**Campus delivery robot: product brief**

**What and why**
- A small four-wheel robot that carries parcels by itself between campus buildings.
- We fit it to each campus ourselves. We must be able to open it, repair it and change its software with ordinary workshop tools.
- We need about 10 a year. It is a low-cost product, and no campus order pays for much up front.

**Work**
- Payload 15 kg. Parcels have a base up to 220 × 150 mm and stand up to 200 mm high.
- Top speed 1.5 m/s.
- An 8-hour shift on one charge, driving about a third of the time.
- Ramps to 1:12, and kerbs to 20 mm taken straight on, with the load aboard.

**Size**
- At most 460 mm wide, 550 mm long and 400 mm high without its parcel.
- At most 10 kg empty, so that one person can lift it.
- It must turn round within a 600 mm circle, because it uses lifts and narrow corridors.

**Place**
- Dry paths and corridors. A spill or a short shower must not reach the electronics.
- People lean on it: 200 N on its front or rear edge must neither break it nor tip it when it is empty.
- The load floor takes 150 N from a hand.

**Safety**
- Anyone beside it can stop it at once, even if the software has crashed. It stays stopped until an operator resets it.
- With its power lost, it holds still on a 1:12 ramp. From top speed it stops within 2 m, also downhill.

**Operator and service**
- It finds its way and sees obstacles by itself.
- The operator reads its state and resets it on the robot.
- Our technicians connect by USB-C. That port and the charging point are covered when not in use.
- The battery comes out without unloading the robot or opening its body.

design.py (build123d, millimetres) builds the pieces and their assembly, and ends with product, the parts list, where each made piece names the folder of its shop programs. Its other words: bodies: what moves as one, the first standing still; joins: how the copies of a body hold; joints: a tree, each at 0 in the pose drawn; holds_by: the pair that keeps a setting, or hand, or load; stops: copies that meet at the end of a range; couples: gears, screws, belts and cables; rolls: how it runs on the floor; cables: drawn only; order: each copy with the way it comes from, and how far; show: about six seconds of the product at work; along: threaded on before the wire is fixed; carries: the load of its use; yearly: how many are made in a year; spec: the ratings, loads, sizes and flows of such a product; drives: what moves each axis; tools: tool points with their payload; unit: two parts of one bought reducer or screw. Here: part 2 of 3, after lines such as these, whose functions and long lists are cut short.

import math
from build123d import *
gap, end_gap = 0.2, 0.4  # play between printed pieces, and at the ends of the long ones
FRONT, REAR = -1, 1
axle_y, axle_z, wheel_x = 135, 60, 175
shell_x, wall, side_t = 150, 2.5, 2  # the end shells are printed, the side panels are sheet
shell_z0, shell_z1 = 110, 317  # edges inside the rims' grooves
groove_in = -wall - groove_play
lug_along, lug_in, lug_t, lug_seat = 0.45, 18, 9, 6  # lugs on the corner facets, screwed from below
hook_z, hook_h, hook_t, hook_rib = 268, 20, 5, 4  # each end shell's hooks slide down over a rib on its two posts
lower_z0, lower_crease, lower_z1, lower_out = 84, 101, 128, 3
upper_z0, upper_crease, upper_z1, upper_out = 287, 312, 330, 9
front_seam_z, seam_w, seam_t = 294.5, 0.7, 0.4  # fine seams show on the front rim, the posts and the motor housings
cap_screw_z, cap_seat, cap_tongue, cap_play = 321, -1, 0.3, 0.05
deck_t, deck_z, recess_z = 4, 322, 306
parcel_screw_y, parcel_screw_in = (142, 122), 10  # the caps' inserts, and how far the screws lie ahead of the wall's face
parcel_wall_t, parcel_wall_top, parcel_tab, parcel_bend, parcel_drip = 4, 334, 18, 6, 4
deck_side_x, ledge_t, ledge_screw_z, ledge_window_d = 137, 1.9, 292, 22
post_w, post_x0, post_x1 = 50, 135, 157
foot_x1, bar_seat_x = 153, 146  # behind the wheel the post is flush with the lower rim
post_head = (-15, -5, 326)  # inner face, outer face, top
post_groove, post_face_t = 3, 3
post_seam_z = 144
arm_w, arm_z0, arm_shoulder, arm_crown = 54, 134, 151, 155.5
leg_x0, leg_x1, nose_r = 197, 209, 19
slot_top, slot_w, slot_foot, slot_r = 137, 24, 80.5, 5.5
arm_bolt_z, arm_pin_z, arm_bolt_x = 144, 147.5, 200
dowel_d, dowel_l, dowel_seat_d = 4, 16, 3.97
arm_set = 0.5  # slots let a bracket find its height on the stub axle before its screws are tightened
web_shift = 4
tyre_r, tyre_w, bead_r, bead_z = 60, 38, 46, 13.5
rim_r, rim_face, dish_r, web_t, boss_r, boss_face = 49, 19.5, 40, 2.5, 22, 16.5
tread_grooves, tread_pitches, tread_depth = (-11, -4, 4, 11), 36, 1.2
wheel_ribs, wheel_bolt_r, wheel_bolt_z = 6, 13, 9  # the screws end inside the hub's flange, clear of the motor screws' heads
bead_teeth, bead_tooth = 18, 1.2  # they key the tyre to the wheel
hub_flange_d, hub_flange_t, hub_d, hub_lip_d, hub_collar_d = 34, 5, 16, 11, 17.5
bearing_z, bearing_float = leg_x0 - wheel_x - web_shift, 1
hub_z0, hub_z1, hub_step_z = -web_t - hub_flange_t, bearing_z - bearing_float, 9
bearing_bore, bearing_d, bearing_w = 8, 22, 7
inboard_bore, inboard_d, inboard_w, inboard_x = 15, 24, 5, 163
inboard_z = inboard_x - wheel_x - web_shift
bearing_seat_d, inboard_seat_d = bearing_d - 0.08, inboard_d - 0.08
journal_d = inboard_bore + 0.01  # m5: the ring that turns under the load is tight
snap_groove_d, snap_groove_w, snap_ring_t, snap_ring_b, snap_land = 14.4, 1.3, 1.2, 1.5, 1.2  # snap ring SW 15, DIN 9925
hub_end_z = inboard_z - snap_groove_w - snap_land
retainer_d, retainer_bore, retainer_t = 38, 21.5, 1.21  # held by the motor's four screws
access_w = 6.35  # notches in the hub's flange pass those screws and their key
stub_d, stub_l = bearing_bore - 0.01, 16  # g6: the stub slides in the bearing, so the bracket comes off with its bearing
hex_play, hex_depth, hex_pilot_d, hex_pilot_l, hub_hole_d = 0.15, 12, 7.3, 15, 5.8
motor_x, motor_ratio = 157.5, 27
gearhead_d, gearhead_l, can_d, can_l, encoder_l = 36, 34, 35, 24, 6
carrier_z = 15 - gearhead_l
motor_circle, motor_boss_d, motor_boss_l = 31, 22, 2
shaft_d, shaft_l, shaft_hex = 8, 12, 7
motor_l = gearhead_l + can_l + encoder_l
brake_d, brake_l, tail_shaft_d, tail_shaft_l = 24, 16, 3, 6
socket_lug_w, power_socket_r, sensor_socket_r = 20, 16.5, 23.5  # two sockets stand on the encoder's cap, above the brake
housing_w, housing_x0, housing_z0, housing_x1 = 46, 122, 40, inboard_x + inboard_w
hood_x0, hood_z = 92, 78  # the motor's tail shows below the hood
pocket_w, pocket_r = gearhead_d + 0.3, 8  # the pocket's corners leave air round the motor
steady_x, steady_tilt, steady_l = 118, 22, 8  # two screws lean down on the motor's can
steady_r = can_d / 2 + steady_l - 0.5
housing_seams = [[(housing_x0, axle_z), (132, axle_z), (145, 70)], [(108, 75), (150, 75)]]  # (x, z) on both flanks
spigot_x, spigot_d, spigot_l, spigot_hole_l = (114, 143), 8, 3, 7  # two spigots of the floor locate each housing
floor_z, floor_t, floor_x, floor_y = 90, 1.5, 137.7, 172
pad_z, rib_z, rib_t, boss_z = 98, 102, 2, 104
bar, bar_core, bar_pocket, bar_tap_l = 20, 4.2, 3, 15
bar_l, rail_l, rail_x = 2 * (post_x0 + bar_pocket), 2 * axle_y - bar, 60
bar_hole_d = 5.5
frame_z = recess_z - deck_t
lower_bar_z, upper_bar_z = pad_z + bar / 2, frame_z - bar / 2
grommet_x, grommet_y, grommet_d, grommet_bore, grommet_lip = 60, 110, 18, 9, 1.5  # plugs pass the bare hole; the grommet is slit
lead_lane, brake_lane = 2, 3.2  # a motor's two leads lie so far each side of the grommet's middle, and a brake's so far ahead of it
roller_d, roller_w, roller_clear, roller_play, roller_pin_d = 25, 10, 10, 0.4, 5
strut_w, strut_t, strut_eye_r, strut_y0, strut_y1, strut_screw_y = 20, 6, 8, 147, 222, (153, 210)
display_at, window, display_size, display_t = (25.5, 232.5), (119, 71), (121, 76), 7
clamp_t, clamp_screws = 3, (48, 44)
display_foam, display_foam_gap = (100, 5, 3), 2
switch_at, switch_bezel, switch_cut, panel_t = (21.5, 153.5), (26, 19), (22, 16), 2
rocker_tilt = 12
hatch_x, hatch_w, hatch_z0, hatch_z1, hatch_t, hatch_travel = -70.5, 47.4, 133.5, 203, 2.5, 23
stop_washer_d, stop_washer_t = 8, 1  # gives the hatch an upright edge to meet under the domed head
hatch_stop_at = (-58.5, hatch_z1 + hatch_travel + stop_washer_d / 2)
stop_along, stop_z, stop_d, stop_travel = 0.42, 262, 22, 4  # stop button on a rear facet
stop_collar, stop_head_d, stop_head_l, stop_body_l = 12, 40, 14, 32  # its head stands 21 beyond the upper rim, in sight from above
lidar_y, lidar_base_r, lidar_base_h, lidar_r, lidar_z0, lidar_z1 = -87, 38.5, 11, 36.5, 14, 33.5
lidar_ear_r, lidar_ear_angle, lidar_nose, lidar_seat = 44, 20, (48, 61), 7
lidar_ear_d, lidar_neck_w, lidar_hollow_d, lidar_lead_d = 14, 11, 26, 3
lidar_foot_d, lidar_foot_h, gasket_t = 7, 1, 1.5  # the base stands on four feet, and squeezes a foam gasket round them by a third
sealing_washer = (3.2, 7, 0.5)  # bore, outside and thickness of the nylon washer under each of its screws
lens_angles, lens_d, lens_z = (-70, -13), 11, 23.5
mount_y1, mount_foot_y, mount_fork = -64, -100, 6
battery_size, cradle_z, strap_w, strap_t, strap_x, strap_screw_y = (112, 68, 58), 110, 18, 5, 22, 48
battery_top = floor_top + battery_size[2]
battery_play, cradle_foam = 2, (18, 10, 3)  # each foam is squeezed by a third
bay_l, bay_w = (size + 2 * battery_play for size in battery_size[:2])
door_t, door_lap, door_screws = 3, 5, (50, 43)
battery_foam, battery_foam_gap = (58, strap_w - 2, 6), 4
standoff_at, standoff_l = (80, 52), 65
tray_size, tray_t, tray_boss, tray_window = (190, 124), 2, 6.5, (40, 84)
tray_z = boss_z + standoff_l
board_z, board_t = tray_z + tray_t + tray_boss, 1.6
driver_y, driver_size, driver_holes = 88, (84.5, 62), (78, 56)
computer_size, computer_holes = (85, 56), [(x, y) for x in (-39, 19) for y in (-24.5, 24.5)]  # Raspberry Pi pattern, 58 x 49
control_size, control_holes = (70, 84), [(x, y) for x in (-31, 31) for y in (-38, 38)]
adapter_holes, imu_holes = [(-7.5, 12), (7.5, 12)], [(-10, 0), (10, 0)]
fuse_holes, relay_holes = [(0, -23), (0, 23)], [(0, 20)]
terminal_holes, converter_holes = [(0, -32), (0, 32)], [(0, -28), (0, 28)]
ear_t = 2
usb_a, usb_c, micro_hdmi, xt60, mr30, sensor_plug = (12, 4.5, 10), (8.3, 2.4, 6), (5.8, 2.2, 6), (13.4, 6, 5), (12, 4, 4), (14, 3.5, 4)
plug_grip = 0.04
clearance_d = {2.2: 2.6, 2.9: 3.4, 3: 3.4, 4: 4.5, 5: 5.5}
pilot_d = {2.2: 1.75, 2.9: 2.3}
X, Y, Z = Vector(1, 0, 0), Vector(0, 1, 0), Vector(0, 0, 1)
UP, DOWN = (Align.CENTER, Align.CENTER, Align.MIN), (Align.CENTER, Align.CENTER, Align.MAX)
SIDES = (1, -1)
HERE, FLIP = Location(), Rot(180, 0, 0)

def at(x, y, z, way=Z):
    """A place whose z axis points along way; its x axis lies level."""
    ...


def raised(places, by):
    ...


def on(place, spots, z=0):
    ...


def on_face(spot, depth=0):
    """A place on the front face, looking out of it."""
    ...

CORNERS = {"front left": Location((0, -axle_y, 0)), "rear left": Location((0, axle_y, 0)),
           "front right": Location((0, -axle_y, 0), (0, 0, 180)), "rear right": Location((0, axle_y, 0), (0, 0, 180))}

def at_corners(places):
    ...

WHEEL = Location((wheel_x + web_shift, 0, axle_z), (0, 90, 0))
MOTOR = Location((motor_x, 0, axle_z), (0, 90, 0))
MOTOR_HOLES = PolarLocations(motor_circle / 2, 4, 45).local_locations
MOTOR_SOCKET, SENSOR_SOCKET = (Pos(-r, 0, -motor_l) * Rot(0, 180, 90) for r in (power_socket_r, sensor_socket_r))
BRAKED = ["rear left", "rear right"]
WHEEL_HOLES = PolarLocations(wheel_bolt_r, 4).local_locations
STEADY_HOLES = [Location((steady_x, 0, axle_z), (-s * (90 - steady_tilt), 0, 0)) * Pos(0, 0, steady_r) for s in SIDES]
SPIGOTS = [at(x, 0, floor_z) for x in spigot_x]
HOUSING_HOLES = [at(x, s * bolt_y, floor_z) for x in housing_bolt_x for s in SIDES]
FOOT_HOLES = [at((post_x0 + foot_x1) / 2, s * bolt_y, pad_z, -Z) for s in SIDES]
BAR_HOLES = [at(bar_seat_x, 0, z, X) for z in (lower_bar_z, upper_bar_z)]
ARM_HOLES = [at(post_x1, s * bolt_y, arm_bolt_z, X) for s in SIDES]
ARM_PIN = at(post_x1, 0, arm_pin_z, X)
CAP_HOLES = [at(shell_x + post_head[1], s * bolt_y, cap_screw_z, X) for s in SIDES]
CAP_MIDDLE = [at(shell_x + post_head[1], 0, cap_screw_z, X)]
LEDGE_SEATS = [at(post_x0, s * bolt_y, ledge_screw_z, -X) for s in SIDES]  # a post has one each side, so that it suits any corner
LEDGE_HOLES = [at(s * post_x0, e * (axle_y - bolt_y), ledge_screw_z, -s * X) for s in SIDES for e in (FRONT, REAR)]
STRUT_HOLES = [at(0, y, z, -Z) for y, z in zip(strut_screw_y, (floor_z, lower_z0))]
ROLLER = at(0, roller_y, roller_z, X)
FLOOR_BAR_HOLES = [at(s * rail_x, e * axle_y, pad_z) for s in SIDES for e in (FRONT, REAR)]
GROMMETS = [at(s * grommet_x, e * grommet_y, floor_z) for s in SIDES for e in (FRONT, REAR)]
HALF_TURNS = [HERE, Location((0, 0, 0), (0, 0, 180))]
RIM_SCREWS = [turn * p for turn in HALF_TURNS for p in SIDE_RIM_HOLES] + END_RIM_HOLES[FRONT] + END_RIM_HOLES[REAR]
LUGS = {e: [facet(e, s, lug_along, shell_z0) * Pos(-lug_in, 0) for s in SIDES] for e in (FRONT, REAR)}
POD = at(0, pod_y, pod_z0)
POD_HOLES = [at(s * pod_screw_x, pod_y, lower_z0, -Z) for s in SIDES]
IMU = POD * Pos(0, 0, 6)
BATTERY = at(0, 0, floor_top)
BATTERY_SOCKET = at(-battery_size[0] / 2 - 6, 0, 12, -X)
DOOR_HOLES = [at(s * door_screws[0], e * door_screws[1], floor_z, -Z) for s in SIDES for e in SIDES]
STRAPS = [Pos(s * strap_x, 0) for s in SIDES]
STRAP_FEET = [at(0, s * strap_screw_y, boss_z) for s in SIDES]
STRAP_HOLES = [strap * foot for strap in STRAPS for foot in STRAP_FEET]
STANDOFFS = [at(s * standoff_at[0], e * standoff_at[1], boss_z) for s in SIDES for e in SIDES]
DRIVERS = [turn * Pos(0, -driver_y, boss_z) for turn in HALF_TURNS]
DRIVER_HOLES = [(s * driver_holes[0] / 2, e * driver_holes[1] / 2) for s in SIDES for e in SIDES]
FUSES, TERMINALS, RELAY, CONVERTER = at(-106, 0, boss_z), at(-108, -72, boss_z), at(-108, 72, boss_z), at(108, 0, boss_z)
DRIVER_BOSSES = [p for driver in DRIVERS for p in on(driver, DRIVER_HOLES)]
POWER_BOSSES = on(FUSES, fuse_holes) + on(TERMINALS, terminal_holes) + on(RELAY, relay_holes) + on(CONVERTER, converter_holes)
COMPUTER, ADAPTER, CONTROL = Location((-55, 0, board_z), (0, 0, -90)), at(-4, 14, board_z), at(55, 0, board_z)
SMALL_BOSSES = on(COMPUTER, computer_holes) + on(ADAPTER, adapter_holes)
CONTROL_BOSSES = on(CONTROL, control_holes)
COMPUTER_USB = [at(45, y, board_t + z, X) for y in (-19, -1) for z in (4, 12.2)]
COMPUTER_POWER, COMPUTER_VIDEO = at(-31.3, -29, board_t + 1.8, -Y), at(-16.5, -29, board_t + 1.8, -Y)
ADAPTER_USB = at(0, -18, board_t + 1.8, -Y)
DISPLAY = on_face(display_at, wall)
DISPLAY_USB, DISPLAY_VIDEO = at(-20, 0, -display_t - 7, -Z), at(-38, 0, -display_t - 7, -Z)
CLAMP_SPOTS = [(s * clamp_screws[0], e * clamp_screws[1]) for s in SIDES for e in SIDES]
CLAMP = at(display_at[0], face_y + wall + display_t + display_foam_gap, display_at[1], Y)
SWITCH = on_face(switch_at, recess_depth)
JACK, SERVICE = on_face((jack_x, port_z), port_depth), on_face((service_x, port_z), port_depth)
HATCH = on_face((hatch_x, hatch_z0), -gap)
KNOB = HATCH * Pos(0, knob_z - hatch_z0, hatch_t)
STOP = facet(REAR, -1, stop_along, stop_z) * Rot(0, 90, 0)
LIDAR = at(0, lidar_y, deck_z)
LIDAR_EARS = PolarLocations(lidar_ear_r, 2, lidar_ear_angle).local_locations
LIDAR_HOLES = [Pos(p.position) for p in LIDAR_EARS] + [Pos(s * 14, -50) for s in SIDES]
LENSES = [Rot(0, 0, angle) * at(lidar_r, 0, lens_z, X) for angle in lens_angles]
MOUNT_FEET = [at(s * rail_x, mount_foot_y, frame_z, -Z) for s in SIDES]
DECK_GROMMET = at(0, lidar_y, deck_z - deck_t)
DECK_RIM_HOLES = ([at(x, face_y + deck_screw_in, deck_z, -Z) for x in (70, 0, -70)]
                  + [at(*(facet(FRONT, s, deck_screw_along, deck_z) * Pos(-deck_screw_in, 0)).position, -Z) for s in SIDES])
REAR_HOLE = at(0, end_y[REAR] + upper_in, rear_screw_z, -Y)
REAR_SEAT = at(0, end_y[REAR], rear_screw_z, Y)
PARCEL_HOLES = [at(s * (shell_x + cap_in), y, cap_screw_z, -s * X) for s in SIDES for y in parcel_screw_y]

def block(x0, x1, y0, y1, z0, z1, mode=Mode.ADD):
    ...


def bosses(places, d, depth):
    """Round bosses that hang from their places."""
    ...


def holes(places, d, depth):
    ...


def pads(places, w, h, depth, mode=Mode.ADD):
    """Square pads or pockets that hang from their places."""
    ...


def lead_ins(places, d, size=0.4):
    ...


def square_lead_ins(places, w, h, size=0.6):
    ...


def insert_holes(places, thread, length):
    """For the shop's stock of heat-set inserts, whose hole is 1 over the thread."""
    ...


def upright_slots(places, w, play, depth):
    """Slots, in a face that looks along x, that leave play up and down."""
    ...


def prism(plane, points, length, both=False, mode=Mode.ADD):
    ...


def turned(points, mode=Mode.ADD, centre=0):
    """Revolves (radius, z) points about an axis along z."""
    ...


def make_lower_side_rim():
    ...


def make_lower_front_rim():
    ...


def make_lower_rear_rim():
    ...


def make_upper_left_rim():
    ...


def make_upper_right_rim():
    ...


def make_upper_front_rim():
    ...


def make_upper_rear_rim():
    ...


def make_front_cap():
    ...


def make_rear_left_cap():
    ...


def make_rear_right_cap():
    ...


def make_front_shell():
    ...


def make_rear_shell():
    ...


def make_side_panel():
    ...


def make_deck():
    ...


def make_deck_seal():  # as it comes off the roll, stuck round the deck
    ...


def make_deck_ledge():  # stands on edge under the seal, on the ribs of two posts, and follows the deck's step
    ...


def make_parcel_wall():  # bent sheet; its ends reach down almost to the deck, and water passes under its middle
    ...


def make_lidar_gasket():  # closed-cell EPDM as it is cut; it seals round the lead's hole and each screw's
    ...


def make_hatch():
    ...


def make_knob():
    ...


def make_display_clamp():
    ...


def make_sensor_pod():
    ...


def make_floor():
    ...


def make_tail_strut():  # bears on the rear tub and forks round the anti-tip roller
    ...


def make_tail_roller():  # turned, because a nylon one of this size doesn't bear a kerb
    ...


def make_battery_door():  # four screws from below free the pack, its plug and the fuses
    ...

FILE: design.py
def make_post():
    head_in, head_out, head_z = post_head
    with BuildPart() as post:
        prism(Plane.XZ, [(post_x0, pad_z), (foot_x1, pad_z), (foot_x1, lower_z1), (post_x1, lower_z1 + post_x1 - foot_x1),
                         (post_x1, upper_crease), (shell_x + head_out, upper_crease),
                         (shell_x + head_out, head_z - 0.8), (shell_x + head_out - 0.8, head_z), (post_x0 + 0.8, head_z), (post_x0, head_z - 0.8)], post_w / 2, both=True)
        with BuildSketch(Plane.YZ.offset(post_x0)):  # hollow between its ribs
            with Locations((0, 215)):
                with GridLocations(0, 42, 1, 3):
                    RectangleRounded(post_w - 11, 39, 3)
        extrude(amount=post_x1 - post_x0 - post_face_t, mode=Mode.SUBTRACT)
        with BuildSketch(Plane.YZ.offset(post_x0)):  # shallower behind the bracket's inserts
            with Locations((0, 136.5)):
                RectangleRounded(post_w - 11, 28, 3)
        extrude(amount=9, mode=Mode.SUBTRACT)
        with BuildSketch(Plane.YZ.offset(post_x0)):  # and deep again between them
            with Locations((0, 132)):
                RectangleRounded(22, 19, 3)
        extrude(amount=foot_x1 - post_x0 - post_face_t, mode=Mode.SUBTRACT)
        rib_z0, rib_z1 = hook_z - hook_h / 2, hook_z + hook_h / 2 + 2
        for side in SIDES:
            rib = [(post_w / 2, rib_z0), (post_w / 2, rib_z1), (post_w / 2 - hook_rib + 1, rib_z1), (post_w / 2 - hook_rib, rib_z1 - 2), (post_w / 2 - hook_rib, rib_z0)]
            prism(Plane.YZ.offset(post_x0 - hook_rib), [(side * y, z) for y, z in rib], hook_rib)
            block(shell_x + groove_in, shell_x + gap, side * post_w / 2, side * (post_w / 2 - post_groove), shell_z0, upper_crease, Mode.SUBTRACT)
            pads([at(post_x1, side * post_w / 2, post_seam_z, side * Y)], 2 * (post_x1 - shell_x), seam_w, seam_t, Mode.SUBTRACT)
        sockets = [at(post_x0, 0, z, -X) for z in (lower_bar_z, upper_bar_z)]
        pads(sockets, bar + 0.5, bar + 0.5, bar_pocket, Mode.SUBTRACT)
        square_lead_ins(sockets, bar + 0.5, bar + 0.5)
        holes(BAR_HOLES, clearance_d[5], bar_seat_x - post_x0)
        holes(raised(BAR_HOLES, post_x1 - bar_seat_x), 9.5, post_x1 - bar_seat_x)
        insert_holes(FOOT_HOLES + ARM_HOLES, 4, 8)
        insert_holes(CAP_HOLES, 4, head_out - head_in)
        insert_holes(CAP_MIDDLE, 3, 6)
        insert_holes(LEDGE_SEATS, 4, 8)
        holes([ARM_PIN], dowel_seat_d, dowel_l / 2 + 2)
        lead_ins([ARM_PIN], dowel_seat_d)
    return post.part


def profile_outline():
    """20 x 20 aluminium profile with four 6 mm T-slots, of the light kind: 0.45 kg a metre."""
    half = [(9.3, 10), (3.1, 10), (3.1, 8.5), (6, 8.5), (6, 7.1), (2.8, 3.9)]
    side = half + [(-u, v) for u, v in reversed(half)]
    return side + [(-v, u) for u, v in side] + [(-u, -v) for u, v in side] + [(v, -u) for u, v in side]


def profile_length(length):
    prism(Plane.YZ, profile_outline(), length / 2, both=True)
    ends = [at(s * length / 2, 0, 0, s * X) for s in SIDES]
    holes(ends[:1], bar_core, length)
    holes(ends, 5, bar_tap_l)


def make_crossbar():
    with BuildPart() as crossbar:
        profile_length(bar_l)
        holes([at(s * rail_x, 0, bar / 2) for s in SIDES], bar_hole_d, bar)
    return crossbar.part


def make_deck_rail():
    with BuildPart() as rail:
        profile_length(rail_l)
        holes([at(s * mount_foot_y, 0, bar / 2) for s in SIDES], bar_hole_d, bar)
    return rail.part


def make_lidar_mount():
    top, front, half = deck_z - deck_t, -axle_y - bar / 2 - gap, rail_x + bar / 2
    back, between = front + bar + 2 * gap, rail_x - bar / 2 - gap
    screws = raised([LIDAR * hole for hole in LIDAR_HOLES], -deck_t)
    with BuildPart() as mount:
        block(-half, half, front, mount_y1, frame_z, top)
        block(-half + rib_t, half - rib_t, front + rib_t, mount_y1 - rib_t, frame_z, top - 2.5, Mode.SUBTRACT)
        for side in SIDES:
            block(side * half, side * 125, front, front + 2 * rib_t, frame_z, top)
        # A fork straddles the front crossbar, and its rear leg lies between the rails
        for y in (front - rib_t, back):
            block(-between, between, y, y + rib_t, frame_z - mount_fork, top)
        chamfer(mount.edges().group_by(Axis.Z)[0], 0.5)
        bosses(screws, 9, 10)
        bosses(MOUNT_FEET, 17, top - frame_z)
        insert_holes(screws, 3, 6)
        insert_holes(MOUNT_FEET, 5, 6)
        holes([DECK_GROMMET], grommet_d + 5, 3)
    return mount.part


def make_battery_strap():
    inner, top = battery_size[1] / 2 + battery_play + rib_t + 0.3, battery_top + battery_foam_gap
    half = [(inner, top), (inner, boss_z), (strap_screw_y + 6, boss_z), (strap_screw_y + 6, boss_z + strap_t),
            (inner + strap_t, boss_z + strap_t), (inner + strap_t, top + strap_t)]
    with BuildPart() as strap:
        prism(Plane.YZ, half + [(-y, z) for y, z in reversed(half)], strap_w / 2, both=True)
        fillet(strap.edges().filter_by(Axis.X).group_by(Axis.Z)[-1], strap_t)
        holes(raised(STRAP_FEET, strap_t), clearance_d[4], strap_t)
    return strap.part


def make_tray():
    top = tray_z + tray_t
    with BuildPart() as tray:
        with BuildSketch(Plane.XY.offset(tray_z)):
            RectangleRounded(*tray_size, 6)
        extrude(amount=tray_t + 3)
        with BuildSketch(Plane.XY.offset(top)):
            RectangleRounded(tray_size[0] - 2 * rib_t, tray_size[1] - 2 * rib_t, 6 - rib_t)
        extrude(amount=3, mode=Mode.SUBTRACT)
        with BuildSketch(Plane.XY.offset(tray_z)):
            with Locations((COMPUTER.position.X, 0), (CONTROL.position.X, 0)):
                RectangleRounded(*tray_window, 6)
        extrude(amount=tray_t, mode=Mode.SUBTRACT)
        bosses(SMALL_BOSSES, 5.5, tray_boss)
        bosses(CONTROL_BOSSES, 7, tray_boss)
        holes(SMALL_BOSSES, pilot_d[2.2], tray_boss + tray_t)
        holes(CONTROL_BOSSES, pilot_d[2.9], tray_boss + tray_t)
        holes(raised(STANDOFFS, standoff_l + tray_t), clearance_d[4], tray_t)
        holes(raised(DRIVER_BOSSES, top + 3 - boss_z), 10, tray_t + 3)  # lets a driver down to the motor drivers' screws
    return tray.part


def make_control_board():
    with BuildPart() as board:
        with BuildSketch():
            Rectangle(*control_size)
            with Locations(*control_holes):
                Circle(1.6, mode=Mode.SUBTRACT)
        extrude(amount=board_t)
    return board.part


# ---------------------------------------------------------------- wheel drives


def make_bracket():
    half = arm_w / 2
    with BuildPart() as bracket:
        with BuildSketch(Plane.YZ.offset(leg_x1)):
            with BuildLine():
                top = Polyline((half, arm_z0), (half, arm_shoulder - 1.5), (half - 1.5, arm_shoulder))
                ThreePointArc(top @ 1, (0, arm_crown), (1.5 - half, arm_shoulder))
                mirror(top, Plane.YZ)
                Line((-half, arm_z0), (half, arm_z0))
            make_face()
        extrude(amount=post_x1 - leg_x1)
        with BuildSketch(Plane.YZ.offset(leg_x0)):
            Polygon((-nose_r, axle_z), (nose_r, axle_z), (half, arm_z0), (-half, arm_z0), align=None)
            with Locations((0, axle_z)):
                Circle(nose_r)
        extrude(amount=leg_x1 - leg_x0)
        fillet(bracket.edges().filter_by(Axis.Y).filter_by(lambda e: abs(e.center().X - leg_x0) < 0.01), 1.5)
        with BuildSketch(Plane.YZ.offset(leg_x1)) as slot:
            Polygon((-slot_r, slot_foot), (slot_r, slot_foot), (slot_w / 2, slot_top - 7), (slot_w / 2 - 5, slot_top),
                    (5 - slot_w / 2, slot_top), (-slot_w / 2, slot_top - 7), align=None)
            fillet(slot.vertices().sort_by(Axis.Y)[2:], 3)
            with Locations((0, slot_foot)):
                Circle(slot_r)
        extrude(amount=leg_x0 - leg_x1 - 2, mode=Mode.SUBTRACT)
        chamfer(bracket.faces().sort_by(Axis.X)[-1].outer_wire().edges(), 0.6)
        block(post_x1 + dowel_l / 2 + 3, leg_x0 - 5, -11, 11, arm_z0, arm_bolt_z - 1, Mode.SUBTRACT)  # the arm is hollow below
        reach = leg_x1 - post_x1
        upright_slots(raised(ARM_HOLES, reach), clearance_d[4], arm_set, reach)
        holes(raised(ARM_HOLES, reach), 8, leg_x1 - arm_bolt_x)
        holes(raised([ARM_PIN], reach), dowel_d - 0.5, reach)
        upright_slots([ARM_PIN * FLIP], dowel_d + 0.3, arm_set, dowel_l / 2 + 1)  # the step keeps the dowel in
        lead_ins([ARM_PIN * FLIP], dowel_d + 0.3, 0.9)
        seat = [at(leg_x0, 0, axle_z, -X)]  # seat of a 608 bearing, relieved behind its inner ring
        holes(seat, bearing_seat_d, bearing_w)
        holes(seat, 17, bearing_w + 1.2)
        lead_ins(seat, bearing_seat_d, 0.6)
    return bracket.part


def make_motor_housing():
    plate = housing_x1 - motor_x
    seat = raised([MOTOR], plate)
    with BuildPart() as housing:
        prism(Plane.XZ, [(hood_x0, floor_z), (hood_x0, hood_z), (housing_x0, axle_z), (housing_x0, housing_z0),
                         (housing_x1, housing_z0), (housing_x1, floor_z)], housing_w / 2, both=True)
        chamfer(housing.edges().filter_by(Axis.X).group_by(Axis.Z)[0], 1)
        with BuildSketch(Plane.YZ.offset(foot_x1)):  # clears the inside of the wheel
            with Locations((0, axle_z)):
                Circle(rim_r)
                Circle(dish_r - 5, mode=Mode.SUBTRACT)
        extrude(amount=housing_x1 - foot_x1, mode=Mode.SUBTRACT)
        with BuildSketch(Plane(MOTOR)):
            RectangleRounded(pocket_w, pocket_w, pocket_r)
        extrude(amount=hood_x0 - motor_x, mode=Mode.SUBTRACT)
        block(hood_x0, motor_x - gearhead_l - can_l + 1, -socket_lug_w / 2 - 1, socket_lug_w / 2 + 1, axle_z, floor_z, Mode.SUBTRACT)
        # The motor's pilot and the bearing's seat lie in one bore, and the step between them is the bearing's shoulder
        holes(seat, motor_boss_d + 0.1, plate)
        holes(seat, inboard_seat_d, inboard_w)
        lead_ins(seat, inboard_seat_d)
        lead_ins([MOTOR * FLIP], motor_boss_d + 0.1)
        holes(raised([MOTOR * hole for hole in MOTOR_HOLES], plate), clearance_d[3], plate)
        insert_holes(HOUSING_HOLES, 4, 8)
        holes(SPIGOTS, spigot_d + gap, spigot_hole_l)
        holes(raised(STEADY_HOLES, 4), 7, 4)  # the screws reach the motor before their heads seat
        holes(STEADY_HOLES, 4, steady_l)
        with BuildSketch(Plane.XZ.offset(housing_w / 2), Plane.XZ.offset(seam_t - housing_w / 2)):
            for seam in housing_seams:
                for a, b in zip(map(Vector, seam), map(Vector, seam[1:])):
                    with Locations((a + b) / 2):
                        SlotCenterToCenter((b - a).length, seam_w, rotation=math.degrees(math.atan2(b.Y - a.Y, b.X - a.X)))
        extrude(amount=-seam_t, mode=Mode.SUBTRACT)
    return housing.part


def wheel_half(hub_profile, shift):
    """One half of a wheel; the halves meet web to web and clamp the tyre's bead."""
    bore, bead, face, step = hub_d / 2 + 0.1, bead_z + shift, rim_face + shift, 6
    turned([(bore + 0.4, 0), (bead_r - 0.6, 0), (bead_r, 0.6), (bead_r, bead), (rim_r, bead + rim_r - bead_r), (rim_r, face - 1),
            (rim_r - 1, face), (dish_r + 1, face), (dish_r, face - 1), (dish_r, step), (dish_r - 1.5, step), (dish_r - 1.5, web_t),
            *hub_profile, (bore, 0.4)])
    with PolarLocations(30, wheel_ribs):
        Box(2 * (30 - boss_r) + 4, 2, step - 0.5, align=UP)
    with PolarLocations(bead_r, bead_teeth):
        Box(bead_tooth, bead_tooth, bead, rotation=(0, 0, 45), align=UP)


def make_outer_wheel_half():
    bore = hub_d / 2 + 0.1
    with BuildPart() as half:
        wheel_half([(boss_r + 2, web_t), (boss_r, web_t + 2), (boss_r, boss_face - 1), (boss_r - 1, boss_face), (bore, boss_face)], -web_shift)
        holes(raised(WHEEL_HOLES, boss_face), clearance_d[3], boss_face)
        holes(raised(WHEEL_HOLES, boss_face), 6.2, boss_face - wheel_bolt_z)
    return half.part


def make_inner_wheel_half():
    bore = hub_d / 2 + 0.1
    with BuildPart() as half:
        wheel_half([(bore + 0.6, web_t), (bore, web_t - 0.6)], web_shift)
        holes(raised(WHEEL_HOLES, web_t), clearance_d[3], web_t)
    return half.part


def make_tyre():
    side, stretch, squeeze = tyre_w / 2, 1, 0.3  # the bead is 2 % under the wheel's seat
    crown = lambda z: tyre_r - z * z / 140
    with BuildPart() as tyre:
        with BuildSketch(Plane.XZ):
            with BuildLine():
                bead = Polyline((bead_r - stretch, 0), (bead_r - stretch, bead_z - stretch + squeeze), (rim_r + 0.2, bead_z + rim_r + 0.2 - bead_r),
                                (rim_r + 0.2, side - 0.5), (rim_r + 3, side))
                shoulder = ThreePointArc(bead @ 1, (tyre_r - 3.6, side - 1.4), (crown(14), 14))
                mirror([*bead.edges(), *shoulder.edges()], Plane.XZ)
                ThreePointArc((crown(14), -14), (tyre_r, 0), (crown(14), 14))
            make_face()
            with Locations(*[(crown(z), z) for z in tread_grooves]):
                Rectangle(2 * tread_depth, 1.3, mode=Mode.SUBTRACT)
        revolve(axis=Axis.Z)
        rows = [(15.3, 0, 0), (-15.3, 0, 0.5), (7.5, 35, 0.25), (-7.5, -35, 0.75)]  # place, slant, phase
        sipes = [Rot(0, 0, (k + phase) * 360 / tread_pitches) * Pos(crown(z) - (1.4 if slant == 0 else 0.8), 0, z) * Rot(slant, 0, 0)
                 * Rot(0, -math.copysign(20, z) if slant == 0 else 0, 0) for z, slant, phase in rows for k in range(tread_pitches)]
        with Locations(*sipes):
            Box(4, 0.7, 8.4, align=(Align.MIN, Align.CENTER, Align.CENTER), mode=Mode.SUBTRACT)
    return tyre.part


hub_fit_d, stub_bore_d, hub_break = hub_d - 0.05, stub_d - 0.03, 0.4


def hub_outside():
    """(radius, z) from the lip that faces the 608's inner ring back to the flange's rear face."""
    lip, barrel, flange, c = hub_lip_d / 2, hub_fit_d / 2, hub_flange_d / 2, hub_break
    return [(lip, hub_z1), (lip, boss_face), (barrel - 0.8, boss_face), (barrel, boss_face - 0.8), (barrel, -web_t),
            (flange - c, -web_t), (flange, -web_t - c), (flange, hub_z0 + c), (flange - c, hub_z0)]


def hub_inboard():
    """(radius, z) from the journal's end, over the collar that meets the 6802's inner ring, to the flange's rear face."""
    journal, collar, c = journal_d / 2, hub_collar_d / 2, hub_break
    return [(journal - c, hub_end_z), (journal, hub_end_z + c), (journal, inboard_z + inboard_w), (collar, inboard_z + inboard_w), (collar, hub_z0)]


def make_hub():
    c, bore, hole, end = hub_break, hex_pilot_d / 2, hub_hole_d / 2, hub_end_z + hex_pilot_l
    with BuildPart() as hub:
        turned([*hub_outside(), *reversed(hub_inboard()), (bore + 2 * c, hub_end_z), (bore, hub_end_z + 2 * c), (bore, end),
                (hole, end + 0.6 * (bore - hole)), (hole, hub_step_z), (stub_bore_d / 2, hub_step_z), (stub_bore_d / 2, hub_z1 - c), (stub_bore_d / 2 + c, hub_z1)])
        root, groove_z = snap_groove_d / 2, inboard_z - snap_groove_w
        turned([(root, groove_z), (journal_d, groove_z), (journal_d, inboard_z), (root, inboard_z)], Mode.SUBTRACT)
        hexagon(shaft_hex + hex_play, hub_end_z, hub_end_z + hex_depth, Mode.SUBTRACT)
        holes(raised(WHEEL_HOLES, -web_t), 3, hub_flange_t)
        with BuildSketch(Plane.XY.offset(hub_z0)):
            with Locations(*[hole * Pos(access_w / 2, 0) for hole in MOTOR_HOLES]):
                SlotCenterToCenter(access_w, access_w)
        extrude(amount=hub_flange_t, mode=Mode.SUBTRACT)
    return hub.part


def make_bearing_retainer():
    with BuildPart() as retainer:
        Cylinder(retainer_d / 2, retainer_t, align=UP)
        holes([Pos(0, 0, retainer_t)], retainer_bore, retainer_t)
        holes(raised(MOTOR_HOLES, retainer_t), clearance_d[3], retainer_t)
    return retainer.part


def make_snap_ring():  # as it sits in its groove; it touches the 6802's inner ring only
    with BuildPart() as ring:
        Cylinder(snap_groove_d / 2 + snap_ring_b, snap_ring_t, align=DOWN)
        holes([HERE], snap_groove_d, snap_ring_t)
        block(0, snap_groove_d, -1, 1, -snap_ring_t, 0, Mode.SUBTRACT)
    return ring.part


def make_gearmotor():  # gearhead and the motor's can
    tail = -gearhead_l - can_l
    with BuildPart() as case:
        turned([(0, motor_boss_l), (motor_boss_d / 2, motor_boss_l), (motor_boss_d / 2, 0), (gearhead_d / 2 - 0.5, 0), (gearhead_d / 2, -0.5),
                (gearhead_d / 2, -gearhead_l), (can_d / 2, -gearhead_l), (can_d / 2, tail), (0, tail)])
        holes([Pos(0, 0, -9)], 26, gearhead_l - 12)
        holes([Pos(0, 0, -gearhead_l - 2)], can_d - 3, can_l - 4)
        holes([Pos(0, 0, -gearhead_l + 4)], tail_shaft_d + 0.06, can_l + 4)
        holes([Pos(0, 0, motor_boss_l)], shaft_d + 0.04, motor_boss_l + 9)
        holes(MOTOR_HOLES, 3, 6)
    return case.part


def make_gearmotor_rotor():  # sun gear, magnet bell, the encoder's magnet disc and the tail shaft
    tail, r, bell = -gearhead_l - can_l, tail_shaft_d / 2, can_d / 2 - 2
    with BuildPart() as rotor:
        turned([(0, carrier_z - 0.2), (2.5, carrier_z - 0.2), (2.5, 3.1 - gearhead_l), (r, 3.1 - gearhead_l), (r, -2.1 - gearhead_l), (3, -2.1 - gearhead_l),
                (3, -3 - gearhead_l), (bell, -3 - gearhead_l), (bell, tail + 3), (r, tail + 3), (r, tail - 2), (8, tail - 2), (8, tail - 4),
                (r, tail - 4), (r, -motor_l - tail_shaft_l), (0, -motor_l - tail_shaft_l)])
    return rotor.part


def make_gearmotor_shaft():  # output shaft with the last planet carrier and its clip
    tip, r = motor_boss_l + shaft_l, shaft_d / 2 - 0.01
    with BuildPart() as shaft:
        turned([(0, carrier_z), (12, carrier_z), (12, -9.05), (r, -9.05), (r, motor_boss_l + 0.05), (5, motor_boss_l + 0.05), (5, motor_boss_l + 0.45),
                (r, motor_boss_l + 0.45), (r, tip - 0.6), (r - 0.6, tip), (0, tip)])
        with BuildSketch(Plane.XY.offset(tip)):
            Circle(shaft_d)
            RegularPolygon(shaft_hex / 2, 6, major_radius=False, mode=Mode.SUBTRACT)
        extrude(amount=0.45 - shaft_l, mode=Mode.SUBTRACT)
    return shaft.part


def make_encoder():  # Hall board and cap, with a socket for the phases and one for the sensors
    tail, top = -gearhead_l - can_l, sensor_socket_r + 3.5
    with BuildPart() as encoder:
        turned([(2.5, tail), (17, tail), (17, 1 - motor_l), (16, -motor_l), (2, -motor_l), (2, 1.5 - motor_l), (11, 1.5 - motor_l),
                (11, tail - 1.6), (2.5, tail - 1.6)])
        block(-top, -12.5, -socket_lug_w / 2, socket_lug_w / 2, tail, -motor_l)
        pads([MOTOR_SOCKET], *mr30, Mode.SUBTRACT)
        pads([SENSOR_SOCKET], *sensor_plug, Mode.SUBTRACT)
    return encoder.part


def make_brake():  # coil, springs and armature on the encoder's cap, with a lead of its own
    r, end = brake_d / 2, -motor_l - brake_l
    with BuildPart() as brake:
        turned([(2, -motor_l), (r, -motor_l), (r, end + 0.6), (r - 0.6, end), (0, end), (0, -motor_l - tail_shaft_l - 1), (2, -motor_l - tail_shaft_l - 1),
                (2, -motor_l - 4.1), (r - 2, -motor_l - 4.1), (r - 2, -motor_l - 1.9), (2, -motor_l - 1.9)])
    return brake.part


def make_brake_disc():  # on the tail shaft
    return make_ring(tail_shaft_d, brake_d - 5, -motor_l - 4, -motor_l - 2)

# ---------------------------------------------------------------- bought units


def make_lidar_base():
    nose_w, nose_l = lidar_nose
    with BuildPart() as base:
        turned([(0, 0), (lidar_base_r, 0), (lidar_base_r, lidar_base_h - 0.6), (lidar_base_r - 0.6, lidar_base_h), (lidar_r - 3, lidar_base_h),
                (lidar_r - 3, lidar_z0 - 0.3), (10, lidar_z0 - 0.3), (10, 18.1), (13, 18.1), (13, 20), (0, 20)])
        with BuildSketch(Plane.XY):
            with Locations((0, -nose_l / 2)):
                RectangleRounded(nose_w, nose_l, 9)
            SlotCenterToCenter(2 * lidar_ear_r, lidar_neck_w, rotation=lidar_ear_angle)
            with Locations(*LIDAR_EARS):
                Circle(lidar_ear_d / 2)
        extrude(amount=8.5)
        with BuildSketch(Plane.XY):
            with Locations((0, -nose_l / 2 - 2)):
                RectangleRounded(nose_w + 4, nose_l, 5)
        extrude(amount=2.2)
        split(bisect_by=Plane.XY.offset(lidar_foot_h), keep=Keep.TOP)
        bosses(raised(LIDAR_HOLES, lidar_foot_h), lidar_foot_d, lidar_foot_h)
        with BuildSketch(Plane.XY.offset(8.5)):
            with Locations((0, -nose_l / 2)):
                RectangleRounded(nose_w - 4, nose_l - 4, 7)
            Circle(lidar_base_r + 1, mode=Mode.SUBTRACT)
        extrude(amount=-1.2, mode=Mode.SUBTRACT)
        holes(raised(LIDAR_HOLES, 8.5), sealing_washer[1] + end_gap, 8.5 - lidar_seat)
        holes(raised(LIDAR_HOLES, 8.5), clearance_d[3], 8.5)
        holes([Pos(0, 0, 4)], lidar_hollow_d, 4)  # hollow over the deck's grommet
        pads([Pos(0, 0, 4)], 12, 5, 2)
        bosses([at(s * (nose_w / 2 - 8), -nose_l - 0.8, 4, -Y) for s in SIDES], 3, 2)  # heads of the nose cover's screws
    return base.part


def make_lidar_head():
    with BuildPart() as head:
        turned([(10.05, lidar_z0), (lidar_r - 0.5, lidar_z0), (lidar_r, lidar_z0 + 0.5), (lidar_r, lidar_z1 - 0.6), (lidar_r - 0.6, lidar_z1), (0, lidar_z1),
                (0, lidar_z1 - 2), (lidar_r - 10, lidar_z1 - 2), (lidar_r - 10, 18), (10.05, 18)])
        holes(LENSES, lens_d, 8)
        with BuildSketch(Plane(LENSES[0])):  # the receiver's window is oval
            Ellipse(lens_d / 2 + 1.5, lens_d / 2 + 0.2)
        extrude(amount=-1.6, mode=Mode.SUBTRACT)
        holes([Pos(0, 0, lidar_z1)], 2, 0.3)
        holes([Rot(0, 0, -26) * Pos(30, 0, lidar_z1)], 5, 0.5)
    return head.part


def make_lidar_lens():
    with BuildPart() as lens:
        turned([(0, -8), (lens_d / 2, -8), (lens_d / 2, -0.5), (lens_d / 2 - 1, -0.5), (lens_d / 2 - 2, -2), (0, -1.5)])
    return lens.part


def socket(place, w, h, depth, shell=0.6):
    pads([place], w + 2 * shell, h + 2 * shell, depth + 1)
    pads([place], w, h, depth, Mode.SUBTRACT)


def make_display():
    with BuildPart() as display:
        pads([HERE], *display_size, display_t)
        with BuildSketch():
            RectangleRounded(window[0] - 0.5, window[1] - 0.5, 1.5)
        extrude(amount=1)
        pads([Pos(0, 0, 1)], window[0] - 11, window[1] - 8, 0.5, Mode.SUBTRACT)
        pads([Pos(18, 0, -display_t)], 40, 36, 2)
        socket(DISPLAY_USB, *usb_c)
        socket(DISPLAY_VIDEO, *micro_hdmi)
    return display.part


def barbs(width, height):
    """Two spring arms that snap behind a panel."""
    for side in SIDES:
        x = side * width / 2
        prism(Plane.XZ, [(x, -panel_t), (x + side * 0.7, -panel_t), (x, -panel_t - 4)], height / 2, both=True)
        block(x - side * 0.8, x - side * 1.6, -height, height, -0.5, -9, Mode.SUBTRACT)


def make_switch_body():
    w, h = switch_cut[0] - gap, switch_cut[1] - gap
    tilt = math.radians(rocker_tilt)
    with BuildPart() as switch:
        pads([Pos(0, 0, 2)], *switch_bezel, 2)
        chamfer(switch.edges().group_by(Axis.Z)[-1], 0.5)
        pads([HERE], w, h, 14)
        barbs(w, 8)
        pads([Pos(0, 0, 2)], 19, 13.2, 2 + 3 * math.cos(tilt) + 8.5 * math.sin(tilt), Mode.SUBTRACT)
        holes([at(0, h / 2 - 0.5, 0, Y)], 2.5, h - 1)
        pads(on(HERE, [(-4, 0), (4, 0)], -14), 0.8, 4.8, 7)
    return switch.part


def make_switch_rocker():
    with BuildPart() as rocker:
        prism(Plane.XZ, [(-8.5, -3), (8.5, -3), (9.1, 0), (8.2, 5), (0, 4), (-8.2, 5), (-9.1, 0)], 6.5, both=True)
        bosses([at(0, 7.3, 0, Y)], 2.4, 14.6)
    return rocker.part


def make_service_socket():
    with BuildPart() as service:
        pads([Pos(0, 0, 1.5)], 15, 10, 1.5)
        pads([HERE], 12.8, 7.8, 14)
        barbs(12.8, 4)
        pads([Pos(0, 0, 1.5)], *usb_c, Mode.SUBTRACT)
    return service.part


def make_charge_jack():
    with BuildPart() as jack:
        turned([(2.8, 2), (5, 2), (5, 0), (4, 0), (4, -8), (3.25, -8), (3.25, -13), (0, -13), (0, 0), (1, 0), (1, -7), (2.8, -7)])
    return jack.part


def make_stop_body():
    r = stop_d / 2
    with BuildPart() as stop:
        turned([(8.05, stop_collar), (r + 3.5, stop_collar), (r + 3.5, 0), (r, 0), (r, -14), (r - 1, -14), (r - 1, -stop_body_l), (0, -stop_body_l),
                (0, -12), (9.2, -12), (9.2, -4), (8.05, -4)])
        pads(on(HERE, [(0, -4.5), (0, 4.5)], -stop_body_l), 2.8, 0.6, 6)
    return stop.part


def make_stop_mushroom():
    under, r = stop_collar + stop_travel, stop_head_d / 2
    with BuildPart() as mushroom:
        turned([(0, -6), (9, -6), (9, -4), (8, -4), (8, under), (r, under), (r, under + stop_head_l), (0, under + stop_head_l)])
        fillet(mushroom.edges().filter_by(GeomType.CIRCLE).sort_by(Axis.Z)[-1], stop_head_l - 5)
    return mushroom.part


def make_battery():
    with BuildPart() as battery:
        Box(*battery_size, align=UP)
        fillet(battery.edges().filter_by(Axis.X), 4)
        socket(BATTERY_SOCKET, *xt60, 1.1)
    return battery.part


def bare_board(size, spots, d):
    Box(*size, board_t, align=UP)
    holes(on(HERE, spots, board_t), d, board_t)


def stand(spots, w, l, h, z=board_t):
    """Square parts that stand on a board or housing."""
    pads(on(HERE, spots, z + h), w, l, h)


driver_terminals = {"left": (21, -24), "plus": (-3.8, -24), "minus": (3.8, -24), "right": (-21, -24),
                    "left sensors": (23, 14), "right sensors": (-23, 14), "signals": (0, 14)}
driver_top = board_t + 12


def make_motor_driver():
    with BuildPart() as driver:
        bare_board(driver_size, DRIVER_HOLES, 3.2)
        stand([(0, -24)], 60, 10, driver_top - board_t)
        stand([driver_terminals[name] for name in ("left sensors", "signals", "right sensors")], 20, 6, driver_top - board_t)
        stand([(s * x, y) for s in SIDES for x in (18, 26, 34) for y in (-11, -1)], 6, 7, 1.2)
        bosses(on(HERE, [(-6, -6), (6, -6)], board_t + 14), 10, 14)
    return driver.part


def make_computer():
    with BuildPart() as computer:
        bare_board(computer_size, computer_holes, 2.7)
        stand([(36.5, -19), (36.5, -1)], 17, 14, 16)
        pads(COMPUTER_USB, *usb_a, Mode.SUBTRACT)
        stand([(34.5, 17.8)], 21, 16, 13.5)
        stand([(-10, 24.5)], 50, 5, 8.5)
        stand([(-13, 4)], 18, 18, 3)
        stand([(-13 + 4 * k, 4) for k in range(-2, 3)], 1.2, 18, 8, board_t + 3)
        stand([(5, 4)], 10, 14, 1.2)
        socket(COMPUTER_POWER, *usb_c, 0.7)
        socket(COMPUTER_VIDEO, *micro_hdmi, 0.8)
    return computer.part


def make_lidar_adapter():
    with BuildPart() as adapter:
        bare_board((22, 34), adapter_holes, 2.7)
        stand([(0, 3)], 12, 5, 6)
        stand([(0, -5)], 6, 5, 1)
        socket(ADAPTER_USB, *usb_c, 0.7)
    return adapter.part


def make_inertial_sensor():
    with BuildPart() as imu:
        bare_board((26, 24), imu_holes, 2.7)
        stand([(0, 2)], 5, 4, 1)
        stand([(0, -8)], 6, 4, 3)
    return imu.part


def eared_case(size, ears):
    """A housing with a screw ear at each of its holes."""
    Box(*size, align=UP)
    for x, y in ears:
        block(x - 5, x + 5, 0, y + math.copysign(4.5, y), 0, ear_t)
    holes(on(HERE, ears, ear_t), clearance_d[2.9], ear_t)


fuse_terminals, fuse_top = {"in": (10, 0), "drives": (-10, 11), "logic": (-10, 0), "charge": (-10, -11)}, 20
relay_terminals, relay_top = {"30": (0, 8.5), "87": (0, -8.5), "87a": (0, 0), "85": (8.4, 0), "86": (-8.4, 0)}, 34  # ISO 7588 mini
terminal_poles, terminal_pitch, terminal_top = {"motor": -9, "switched": 0, "minus": 9}, 7.5, 18
converter_terminals, converter_top = {"in +": (-6, 16), "in -": (6, 16), "out": (0, -16)}, 21


def make_fuse_block():  # wired from above; its fuses point down at the battery door
    with BuildPart() as fuses:
        eared_case((34, 36, 15), fuse_holes)
        stand([(0, -11), (0, 0), (0, 11)], 11, 4, 9, -9)
        bosses(on(HERE, fuse_terminals.values(), fuse_top), 6, fuse_top - 15)
    return fuses.part


def make_relay():
    with BuildPart() as relay:
        eared_case((28, 28, 25), relay_holes)
        stand([relay_terminals[pin] for pin in ("87", "87a")], 6.3, 2.5, relay_top - 25, 25)
        stand([relay_terminals[pin] for pin in ("30", "85", "86")], 2.5, 6.3, relay_top - 25, 25)
    return relay.part


def make_terminal_block():
    with BuildPart() as terminals:
        eared_case((28, 54, terminal_top - 3), terminal_holes)
        stand([(x, k * terminal_pitch) for x in terminal_poles.values() for k in range(-3, 4)], 7, 6, 3, terminal_top - 3)
    return terminals.part


def make_converter():
    with BuildPart() as converter:
        eared_case((32, 46, 15), converter_holes)
        stand([(0, -16), (0, 16)], 20, 8, converter_top - 15, 15)
        stand([(4 * k, 0) for k in range(-3, 4)], 1.5, 20, 5, 15)
    return converter.part


def make_foam(size):  # as it comes off the roll, stuck on at z = 0
    with BuildPart() as foam:
        pads([HERE], *size)
    return foam.part


def make_cable_tie(braked):  # round the leads of a motor, where it takes a pull off their plugs
    lanes = [(-lead_lane, 0), (0, 1 - brake_lane), (lead_lane, 0)]
    with BuildPart() as tie:
        with BuildSketch():
            with Locations((0, 4)):
                Rectangle(4.5, 4)
            for r, mode in ((3, Mode.ADD), (2, Mode.SUBTRACT)):
                if braked:
                    offset(Polygon(*lanes, align=None, mode=Mode.PRIVATE), r, mode=mode)
                else:
                    SlotCenterToCenter(2 * lead_lane, 2 * r, mode=mode)
        extrude(amount=2.5)
    return tie.part


def make_plug(nose, body):
    with BuildPart() as plug:
        Box(*body, align=UP)
        chamfer(plug.edges().filter_by(Axis.Z), 1)
        pads([HERE], nose[0] + plug_grip, nose[1] + plug_grip, nose[2])
    return plug.part


def make_grommet(sheet, bore_d, slit):  # a sealing grommet grips its lead, and its hole presses its slit shut
    r, bore, lip = grommet_d / 2, bore_d / 2, grommet_lip
    with BuildPart() as grommet:
        turned([(bore, -lip), (r + 0.5, -lip), (r + 1.5, 0), (r, 0), (r, sheet), (r + 2, sheet), (r + 2, sheet + lip), (bore, sheet + lip)])
        if slit:
            block(-slit / 2, slit / 2, 0, -r - 2, -lip, sheet + lip, Mode.SUBTRACT)
    return grommet.part


# ---------------------------------------------------------------- standard parts


def hexagon(across, z0, z1, mode=Mode.ADD):
    with BuildSketch(Plane.XY.offset(z0), mode=Mode.PRIVATE) as section:
        RegularPolygon(across / 2, 6, major_radius=False)
    extrude(section.sketch, amount=z1 - z0, mode=mode)


def shank(d, length):
    return [(0, -length), (0.38 * d, -length), (d / 2, 0.12 * d - length), (d / 2, 0)]


def make_cap_screw(d, length):  # ISO 4762
    head, key = {3: (5.5, 2.5), 4: (7, 3), 5: (8.5, 4)}[d]
    with BuildPart() as screw:
        turned([*shank(d, length), (head / 2, 0), (head / 2, 0.9 * d), (0.45 * head, d), (0, d)])
        hexagon(key, 0.45 * d, d, Mode.SUBTRACT)
    return screw.part


def make_button_screw(d, length):  # ISO 7380
    head, high, key = 1.9 * d, 0.55 * d, {3: 2, 4: 2.5, 5: 3}[d]
    with BuildPart() as screw:
        turned([*shank(d, length), (head / 2, 0), (head / 2, 0.15 * high), (0.44 * head, 0.45 * high), (0.33 * head, 0.78 * high), (0.21 * head, high), (0, high)])
        hexagon(key, 0.25 * high, high, Mode.SUBTRACT)
    return screw.part


def make_countersunk_screw(d, length):  # ISO 10642
    with BuildPart() as screw:
        turned([*shank(d, length)[:3], (d / 2, -0.62 * d), (1.12 * d, 0), (0, 0)])
        hexagon(2, -1.3, 0, Mode.SUBTRACT)
    return screw.part


def make_tapping_screw(d, length):
    with BuildPart() as screw:
        turned([(0, -length), (0.1 * d, -length), (d / 2, 0.8 * d - length), (d / 2, 0), (0.95 * d, 0), (0.95 * d, 0.48 * d), (0.62 * d, 0.83 * d), (0, 0.83 * d)])
        for size in ((d, 0.2 * d), (0.2 * d, d)):
            pads([Pos(0, 0, 0.83 * d)], *size, 0.45 * d, Mode.SUBTRACT)
    return screw.part


def make_ring(bore, outside, z0, z1):
    with BuildPart() as ring:
        turned([(bore / 2, z0), (outside / 2, z0), (outside / 2, z1), (bore / 2, z1)])
    return ring.part


def make_insert(d, length):
    return make_ring(d, d + 1, -length, 0)


def make_dowel(d, length):  # ISO 2338
    c = d / 10
    with BuildPart() as pin:
        turned([(0, 0), (d / 2 - c, 0), (d / 2, c), (d / 2, length - c), (d / 2 - c, length), (0, length)])
    return pin.part


def make_nut(d, across, high):
    with BuildPart() as nut:
        hexagon(across, 0, high)
        holes([Pos(0, 0, high)], d, high)
    return nut.part


def make_standoff():
    with BuildPart() as standoff:
        hexagon(7, 0, standoff_l)
        bosses([HERE], 4, 7)
        holes([Pos(0, 0, standoff_l)], 4, 10)
    return standoff.part


# ---------------------------------------------------------------- copies

PLACES = {
    "Floor": [HERE],
    "Post": at_corners([HERE]),
    "Crossbar": [Pos(0, e * axle_y, lower_bar_z) for e in (FRONT, REAR)] + [Pos(0, e * axle_y, upper_bar_z) * Rot(90, 0, 0) for e in (FRONT, REAR)],
    "Deck rail": [Pos(s * rail_x, 0, upper_bar_z) * Rot(0, 0, 90) for s in SIDES],
    "Lower side rim": HALF_TURNS, "Lower front rim": [HERE], "Lower rear rim": [HERE],
    "Upper left rim": [HERE], "Upper right rim": [HERE], "Upper front rim": [HERE], "Upper rear rim": [HERE],
    "Front cap": [CORNERS["front left"], CORNERS["front right"]],
    "Rear left cap": [CORNERS["rear left"]], "Rear right cap": [CORNERS["rear right"]],
    "Front shell": [HERE], "Rear shell": [HERE], "Deck": [HERE], "Deck seal": [HERE], "Lidar mount": [HERE],
    "Side panel": [turn * at(shell_x - side_t, 0, shell_z0, X) for turn in HALF_TURNS],
    "Deck ledge": [Pos(post_x0 - ledge_t, 0), Pos(-post_x0, 0)], "Ledge screw": raised(LEDGE_HOLES, ledge_t), "Ledge insert": LEDGE_HOLES,
    "Parcel wall": [Pos(0, parcel_screw_y[0] + parcel_screw_in)],
    "Parcel screw": raised(PARCEL_HOLES[::len(parcel_screw_y)], parcel_wall_t), "Parcel insert": PARCEL_HOLES,
    "Tail strut": [HERE], "Tail roller": [ROLLER], "Roller pin": raised([ROLLER], -strut_w / 2),
    "Strut screw": raised(STRUT_HOLES, strut_t), "Strut insert": STRUT_HOLES,
    "Hatch": [HATCH], "Knob": [KNOB], "Display clamp": [CLAMP], "Sensor pod": [POD],
    "Battery strap": STRAPS, "Battery door": [HERE], "Tray": [HERE], "Control board": [CONTROL],
    "Bracket": at_corners([HERE]), "Motor housing": at_corners([HERE]),
    "Hub": at_corners([WHEEL]), "Outer wheel half": at_corners([WHEEL]), "Inner wheel half": at_corners([WHEEL * FLIP]), "Tyre": at_corners(raised([WHEEL], -web_shift)),
    "Stub axle": at_corners(raised([WHEEL], hub_step_z)),
    "Bearing inner ring": at_corners(raised([WHEEL], bearing_z)), "Bearing outer ring": at_corners(raised([WHEEL], bearing_z)),
    "Gearmotor": at_corners([MOTOR]), "Gearmotor shaft": at_corners([MOTOR]), "Encoder": at_corners([MOTOR]),
    "Inboard inner ring": at_corners(raised([WHEEL], inboard_z)), "Inboard outer ring": at_corners(raised([WHEEL], inboard_z)),
    "Snap ring": at_corners(raised([WHEEL], inboard_z)), "Bearing retainer": at_corners(raised([MOTOR], housing_x1 - motor_x)),
    "Gearmotor rotor": at_corners([MOTOR]), "Motor plug": at_corners([MOTOR * MOTOR_SOCKET]), "Sensor plug": at_corners([MOTOR * SENSOR_SOCKET]),
    "Brake": [CORNERS[corner] * MOTOR for corner in BRAKED], "Brake disc": [CORNERS[corner] * MOTOR for corner in BRAKED],
    "Lidar gasket": [LIDAR], "Lidar base": [LIDAR], "Lidar head": [LIDAR], "Lidar lens": [LIDAR * lens for lens in LENSES],
    "Display": [DISPLAY], "Switch body": [SWITCH], "Switch rocker": [SWITCH * Rot(0, -rocker_tilt, 0)],
    "Charge jack": [JACK], "Jack nut": [JACK * Pos(0, 0, -panel_t) * FLIP], "Service socket": [SERVICE],
    "Stop body": [STOP], "Stop mushroom": [STOP], "Stop nut": [STOP * Pos(0, 0, -wall) * FLIP],
    "Battery": [BATTERY], "Battery plug": [BATTERY * BATTERY_SOCKET],
    "Motor driver": DRIVERS, "Fuse block": [FUSES], "Relay": [RELAY], "Terminal block": [TERMINALS], "Converter": [CONVERTER],
    "Computer": [COMPUTER], "Lidar adapter": [ADAPTER], "Inertial sensor": [IMU],
    "USB-A plug": [COMPUTER * p for p in COMPUTER_USB[:3]],
    "USB-C plug": [COMPUTER * COMPUTER_POWER, ADAPTER * ADAPTER_USB, DISPLAY * DISPLAY_USB],
    "HDMI plug": [COMPUTER * COMPUTER_VIDEO, DISPLAY * DISPLAY_VIDEO],
    "Grommet": GROMMETS, "Deck grommet": [DECK_GROMMET], "Standoff": STANDOFFS,
    "Cable tie": raised(GROMMETS[::2], floor_t + grommet_lip), "Rear cable tie": raised(GROMMETS[1::2], floor_t + grommet_lip),
    "Display foam": on(CLAMP, [(0, s * (display_size[1] - display_foam[1] - 2) / 2) for s in SIDES]),
    "Battery foam": [strap * Pos(0, 0, battery_top + battery_foam_gap) * Rot(0, 0, 90) for strap in STRAPS],
    "Cradle foam": [at(s * bay_l / 2, e * 23, rib_z, s * X) for s in SIDES for e in SIDES] + [at(e * 35, s * bay_w / 2, rib_z, s * Y) for s in SIDES for e in SIDES],
    "Door screw": raised(DOOR_HOLES, door_t), "Door insert": DOOR_HOLES,
    "Post screw": at_corners(BAR_HOLES),
    "Rail screw": [at(s * rail_x, e * (axle_y + bar / 2), upper_bar_z, e * Y) for e in (FRONT, REAR) for s in SIDES],
    "Crossbar screw": raised(FLOOR_BAR_HOLES, bar), "Crossbar insert": FLOOR_BAR_HOLES,
    "Foot screw": at_corners(raised(FOOT_HOLES, pad_z - floor_z - 3)), "Post insert": at_corners(FOOT_HOLES + ARM_HOLES + CAP_HOLES),
    "Bracket screw": at_corners(raised(ARM_HOLES, arm_bolt_x - post_x1)), "Bracket dowel": at_corners(raised([ARM_PIN], -dowel_l / 2)),
    "Cap screw": at_corners(raised(CAP_HOLES, cap_seat - post_head[1])),
    "Cap middle screw": at_corners(raised(CAP_MIDDLE, cap_seat - post_head[1])), "Cap insert": at_corners(CAP_MIDDLE),
    "Housing screw": at_corners(raised(HOUSING_HOLES, pad_z - floor_z)), "Housing insert": at_corners(HOUSING_HOLES),
    "Motor screw": at_corners(raised([MOTOR * hole for hole in MOTOR_HOLES], housing_x1 - motor_x + retainer_t)),
    "Steady screw": at_corners(raised(STEADY_HOLES, can_d / 2 + steady_l - steady_r)), "Steady insert": at_corners(STEADY_HOLES),
    "Wheel screw": at_corners(raised([WHEEL * hole for hole in WHEEL_HOLES], wheel_bolt_z)),
    "Rim screw": RIM_SCREWS, "Pod screw": raised(POD_HOLES, 6),
    "Shell screw": raised([lug * FLIP for lug in LUGS[FRONT] + LUGS[REAR]], lug_seat), "Shell insert": [lug * FLIP for lug in LUGS[FRONT] + LUGS[REAR]],
    "Display screw": on(CLAMP, CLAMP_SPOTS, clamp_t), "Display insert": on(CLAMP, CLAMP_SPOTS),
    "Knob screw": [KNOB * Pos(0, 0, -hatch_t) * FLIP * Pos(0, 0, -0.04)], "Knob insert": [KNOB * FLIP],
    "Hatch stop": [on_face(hatch_stop_at, -stop_washer_t)], "Stop washer": [on_face(hatch_stop_at)], "Hatch stop insert": [on_face(hatch_stop_at)],
    "Sealing washer": raised([LIDAR * hole for hole in LIDAR_HOLES], lidar_seat),
    "Lidar screw": raised([LIDAR * hole for hole in LIDAR_HOLES], lidar_seat + sealing_washer[2]), "Lidar insert": raised([LIDAR * hole for hole in LIDAR_HOLES], -deck_t),
    "Mount screw": raised(MOUNT_FEET, bar), "Mount insert": MOUNT_FEET,
    "Deck screw": raised(DECK_RIM_HOLES, deck_t), "Deck insert": DECK_RIM_HOLES,
    "Rear rim screw": [REAR_SEAT], "Rear rim insert": [REAR_HOLE],
    "Strap screw": raised(STRAP_HOLES, strap_t), "Floor insert": STANDOFFS + STRAP_HOLES,
    "Tray screw": raised(STANDOFFS, standoff_l + tray_t),
    "Driver screw": raised(DRIVER_BOSSES, board_t), "Power screw": raised(POWER_BOSSES, ear_t), "Control screw": raised(CONTROL_BOSSES, board_t),
    "Board screw": raised(SMALL_BOSSES, board_t), "Sensor screw": on(IMU, imu_holes, board_t),
}
plug_bodies = {"USB-A plug": (15, 7.6, 18), "USB-C plug": (11.5, 6, 15), "HDMI plug": (10.5, 6, 15), "Battery plug": (15.6, 8.2, 10),
               "Motor plug": (13.4, 5.4, 7), "Sensor plug": (15.5, 4.5, 3)}


def copies(name, piece):
    return [place * piece for place in PLACES[name]]


if __name__ == "__main__":
    assembly = Compound(children=[
        *copies("Floor", make_floor()),  # Floor
        *copies("Post", make_post()),  # Post
        *copies("Crossbar", make_crossbar()),  # Crossbar
        *copies("Deck rail", make_deck_rail()),  # Deck rail
        *copies("Lower side rim", make_lower_side_rim()),  # Lower side rim
        *copies("Lower front rim", make_lower_front_rim()),  # Lower front rim
        *copies("Lower rear rim", make_lower_rear_rim()),  # Lower rear rim
        *copies("Upper left rim", make_upper_left_rim()),  # Upper left rim
        *copies("Upper right rim", make_upper_right_rim()),  # Upper right rim
        *copies("Upper front rim", make_upper_front_rim()),  # Upper front rim
        *copies("Upper rear rim", make_upper_rear_rim()),  # Upper rear rim
        *copies("Front cap", make_front_cap()),  # Front cap
        *copies("Rear left cap", make_rear_left_cap()),  # Rear left cap
        *copies("Rear right cap", make_rear_right_cap()),  # Rear right cap
        *copies("Front shell", make_front_shell()),  # Front shell
        *copies("Rear shell", make_rear_shell()),  # Rear shell
        *copies("Side panel", make_side_panel()),  # Side panel
        *copies("Deck", make_deck()),  # Deck
        *copies("Deck seal", make_deck_seal()),  # Deck seal
        *copies("Deck ledge", make_deck_ledge()),  # Deck ledge
        *copies("Parcel wall", make_parcel_wall()),  # Parcel wall
        *copies("Lidar mount", make_lidar_mount()),  # Lidar mount
        *copies("Lidar gasket", make_lidar_gasket()),  # Lidar gasket
        *copies("Tail strut", make_tail_strut()),  # Tail strut
        *copies("Tail roller", make_tail_roller()),  # Tail roller
        *copies("Roller pin", make_dowel(roller_pin_d, strut_w)),  # Roller pin
        *copies("Hatch", make_hatch()),  # Hatch
        *copies("Knob", make_knob()),  # Knob
        *copies("Display clamp", make_display_clamp()),  # Display clamp
        *copies("Sensor pod", make_sensor_pod()),  # Sensor pod
        *copies("Battery strap", make_battery_strap()),  # Battery strap
        *copies("Battery door", make_battery_door()),  # Battery door
        *copies("Tray", make_tray()),  # Tray
        *copies("Control board", make_control_board()),  # Control board
        *copies("Bracket", make_bracket()),  # Bracket
        *copies("Motor housing", make_motor_housing()),  # Motor housing
        *copies("Hub", make_hub()),  # Hub
        *copies("Outer wheel half", make_outer_wheel_half()),  # Outer wheel half
        *copies("Inner wheel half", make_inner_wheel_half()),  # Inner wheel half
        *copies("Tyre", make_tyre()),  # Tyre
        *copies("Stub axle", make_dowel(stub_d, stub_l)),  # Stub axle
        *copies("Bearing inner ring", make_ring(bearing_bore, 12.5, 0, bearing_w)),  # Bearing inner ring
        *copies("Bearing outer ring", make_ring(12.6, bearing_d, 0, bearing_w)),  # Bearing outer ring
        *copies("Inboard inner ring", make_ring(inboard_bore, 17.9, 0, inboard_w)),  # Inboard inner ring
        *copies("Inboard outer ring", make_ring(18, inboard_d, 0, inboard_w)),  # Inboard outer ring
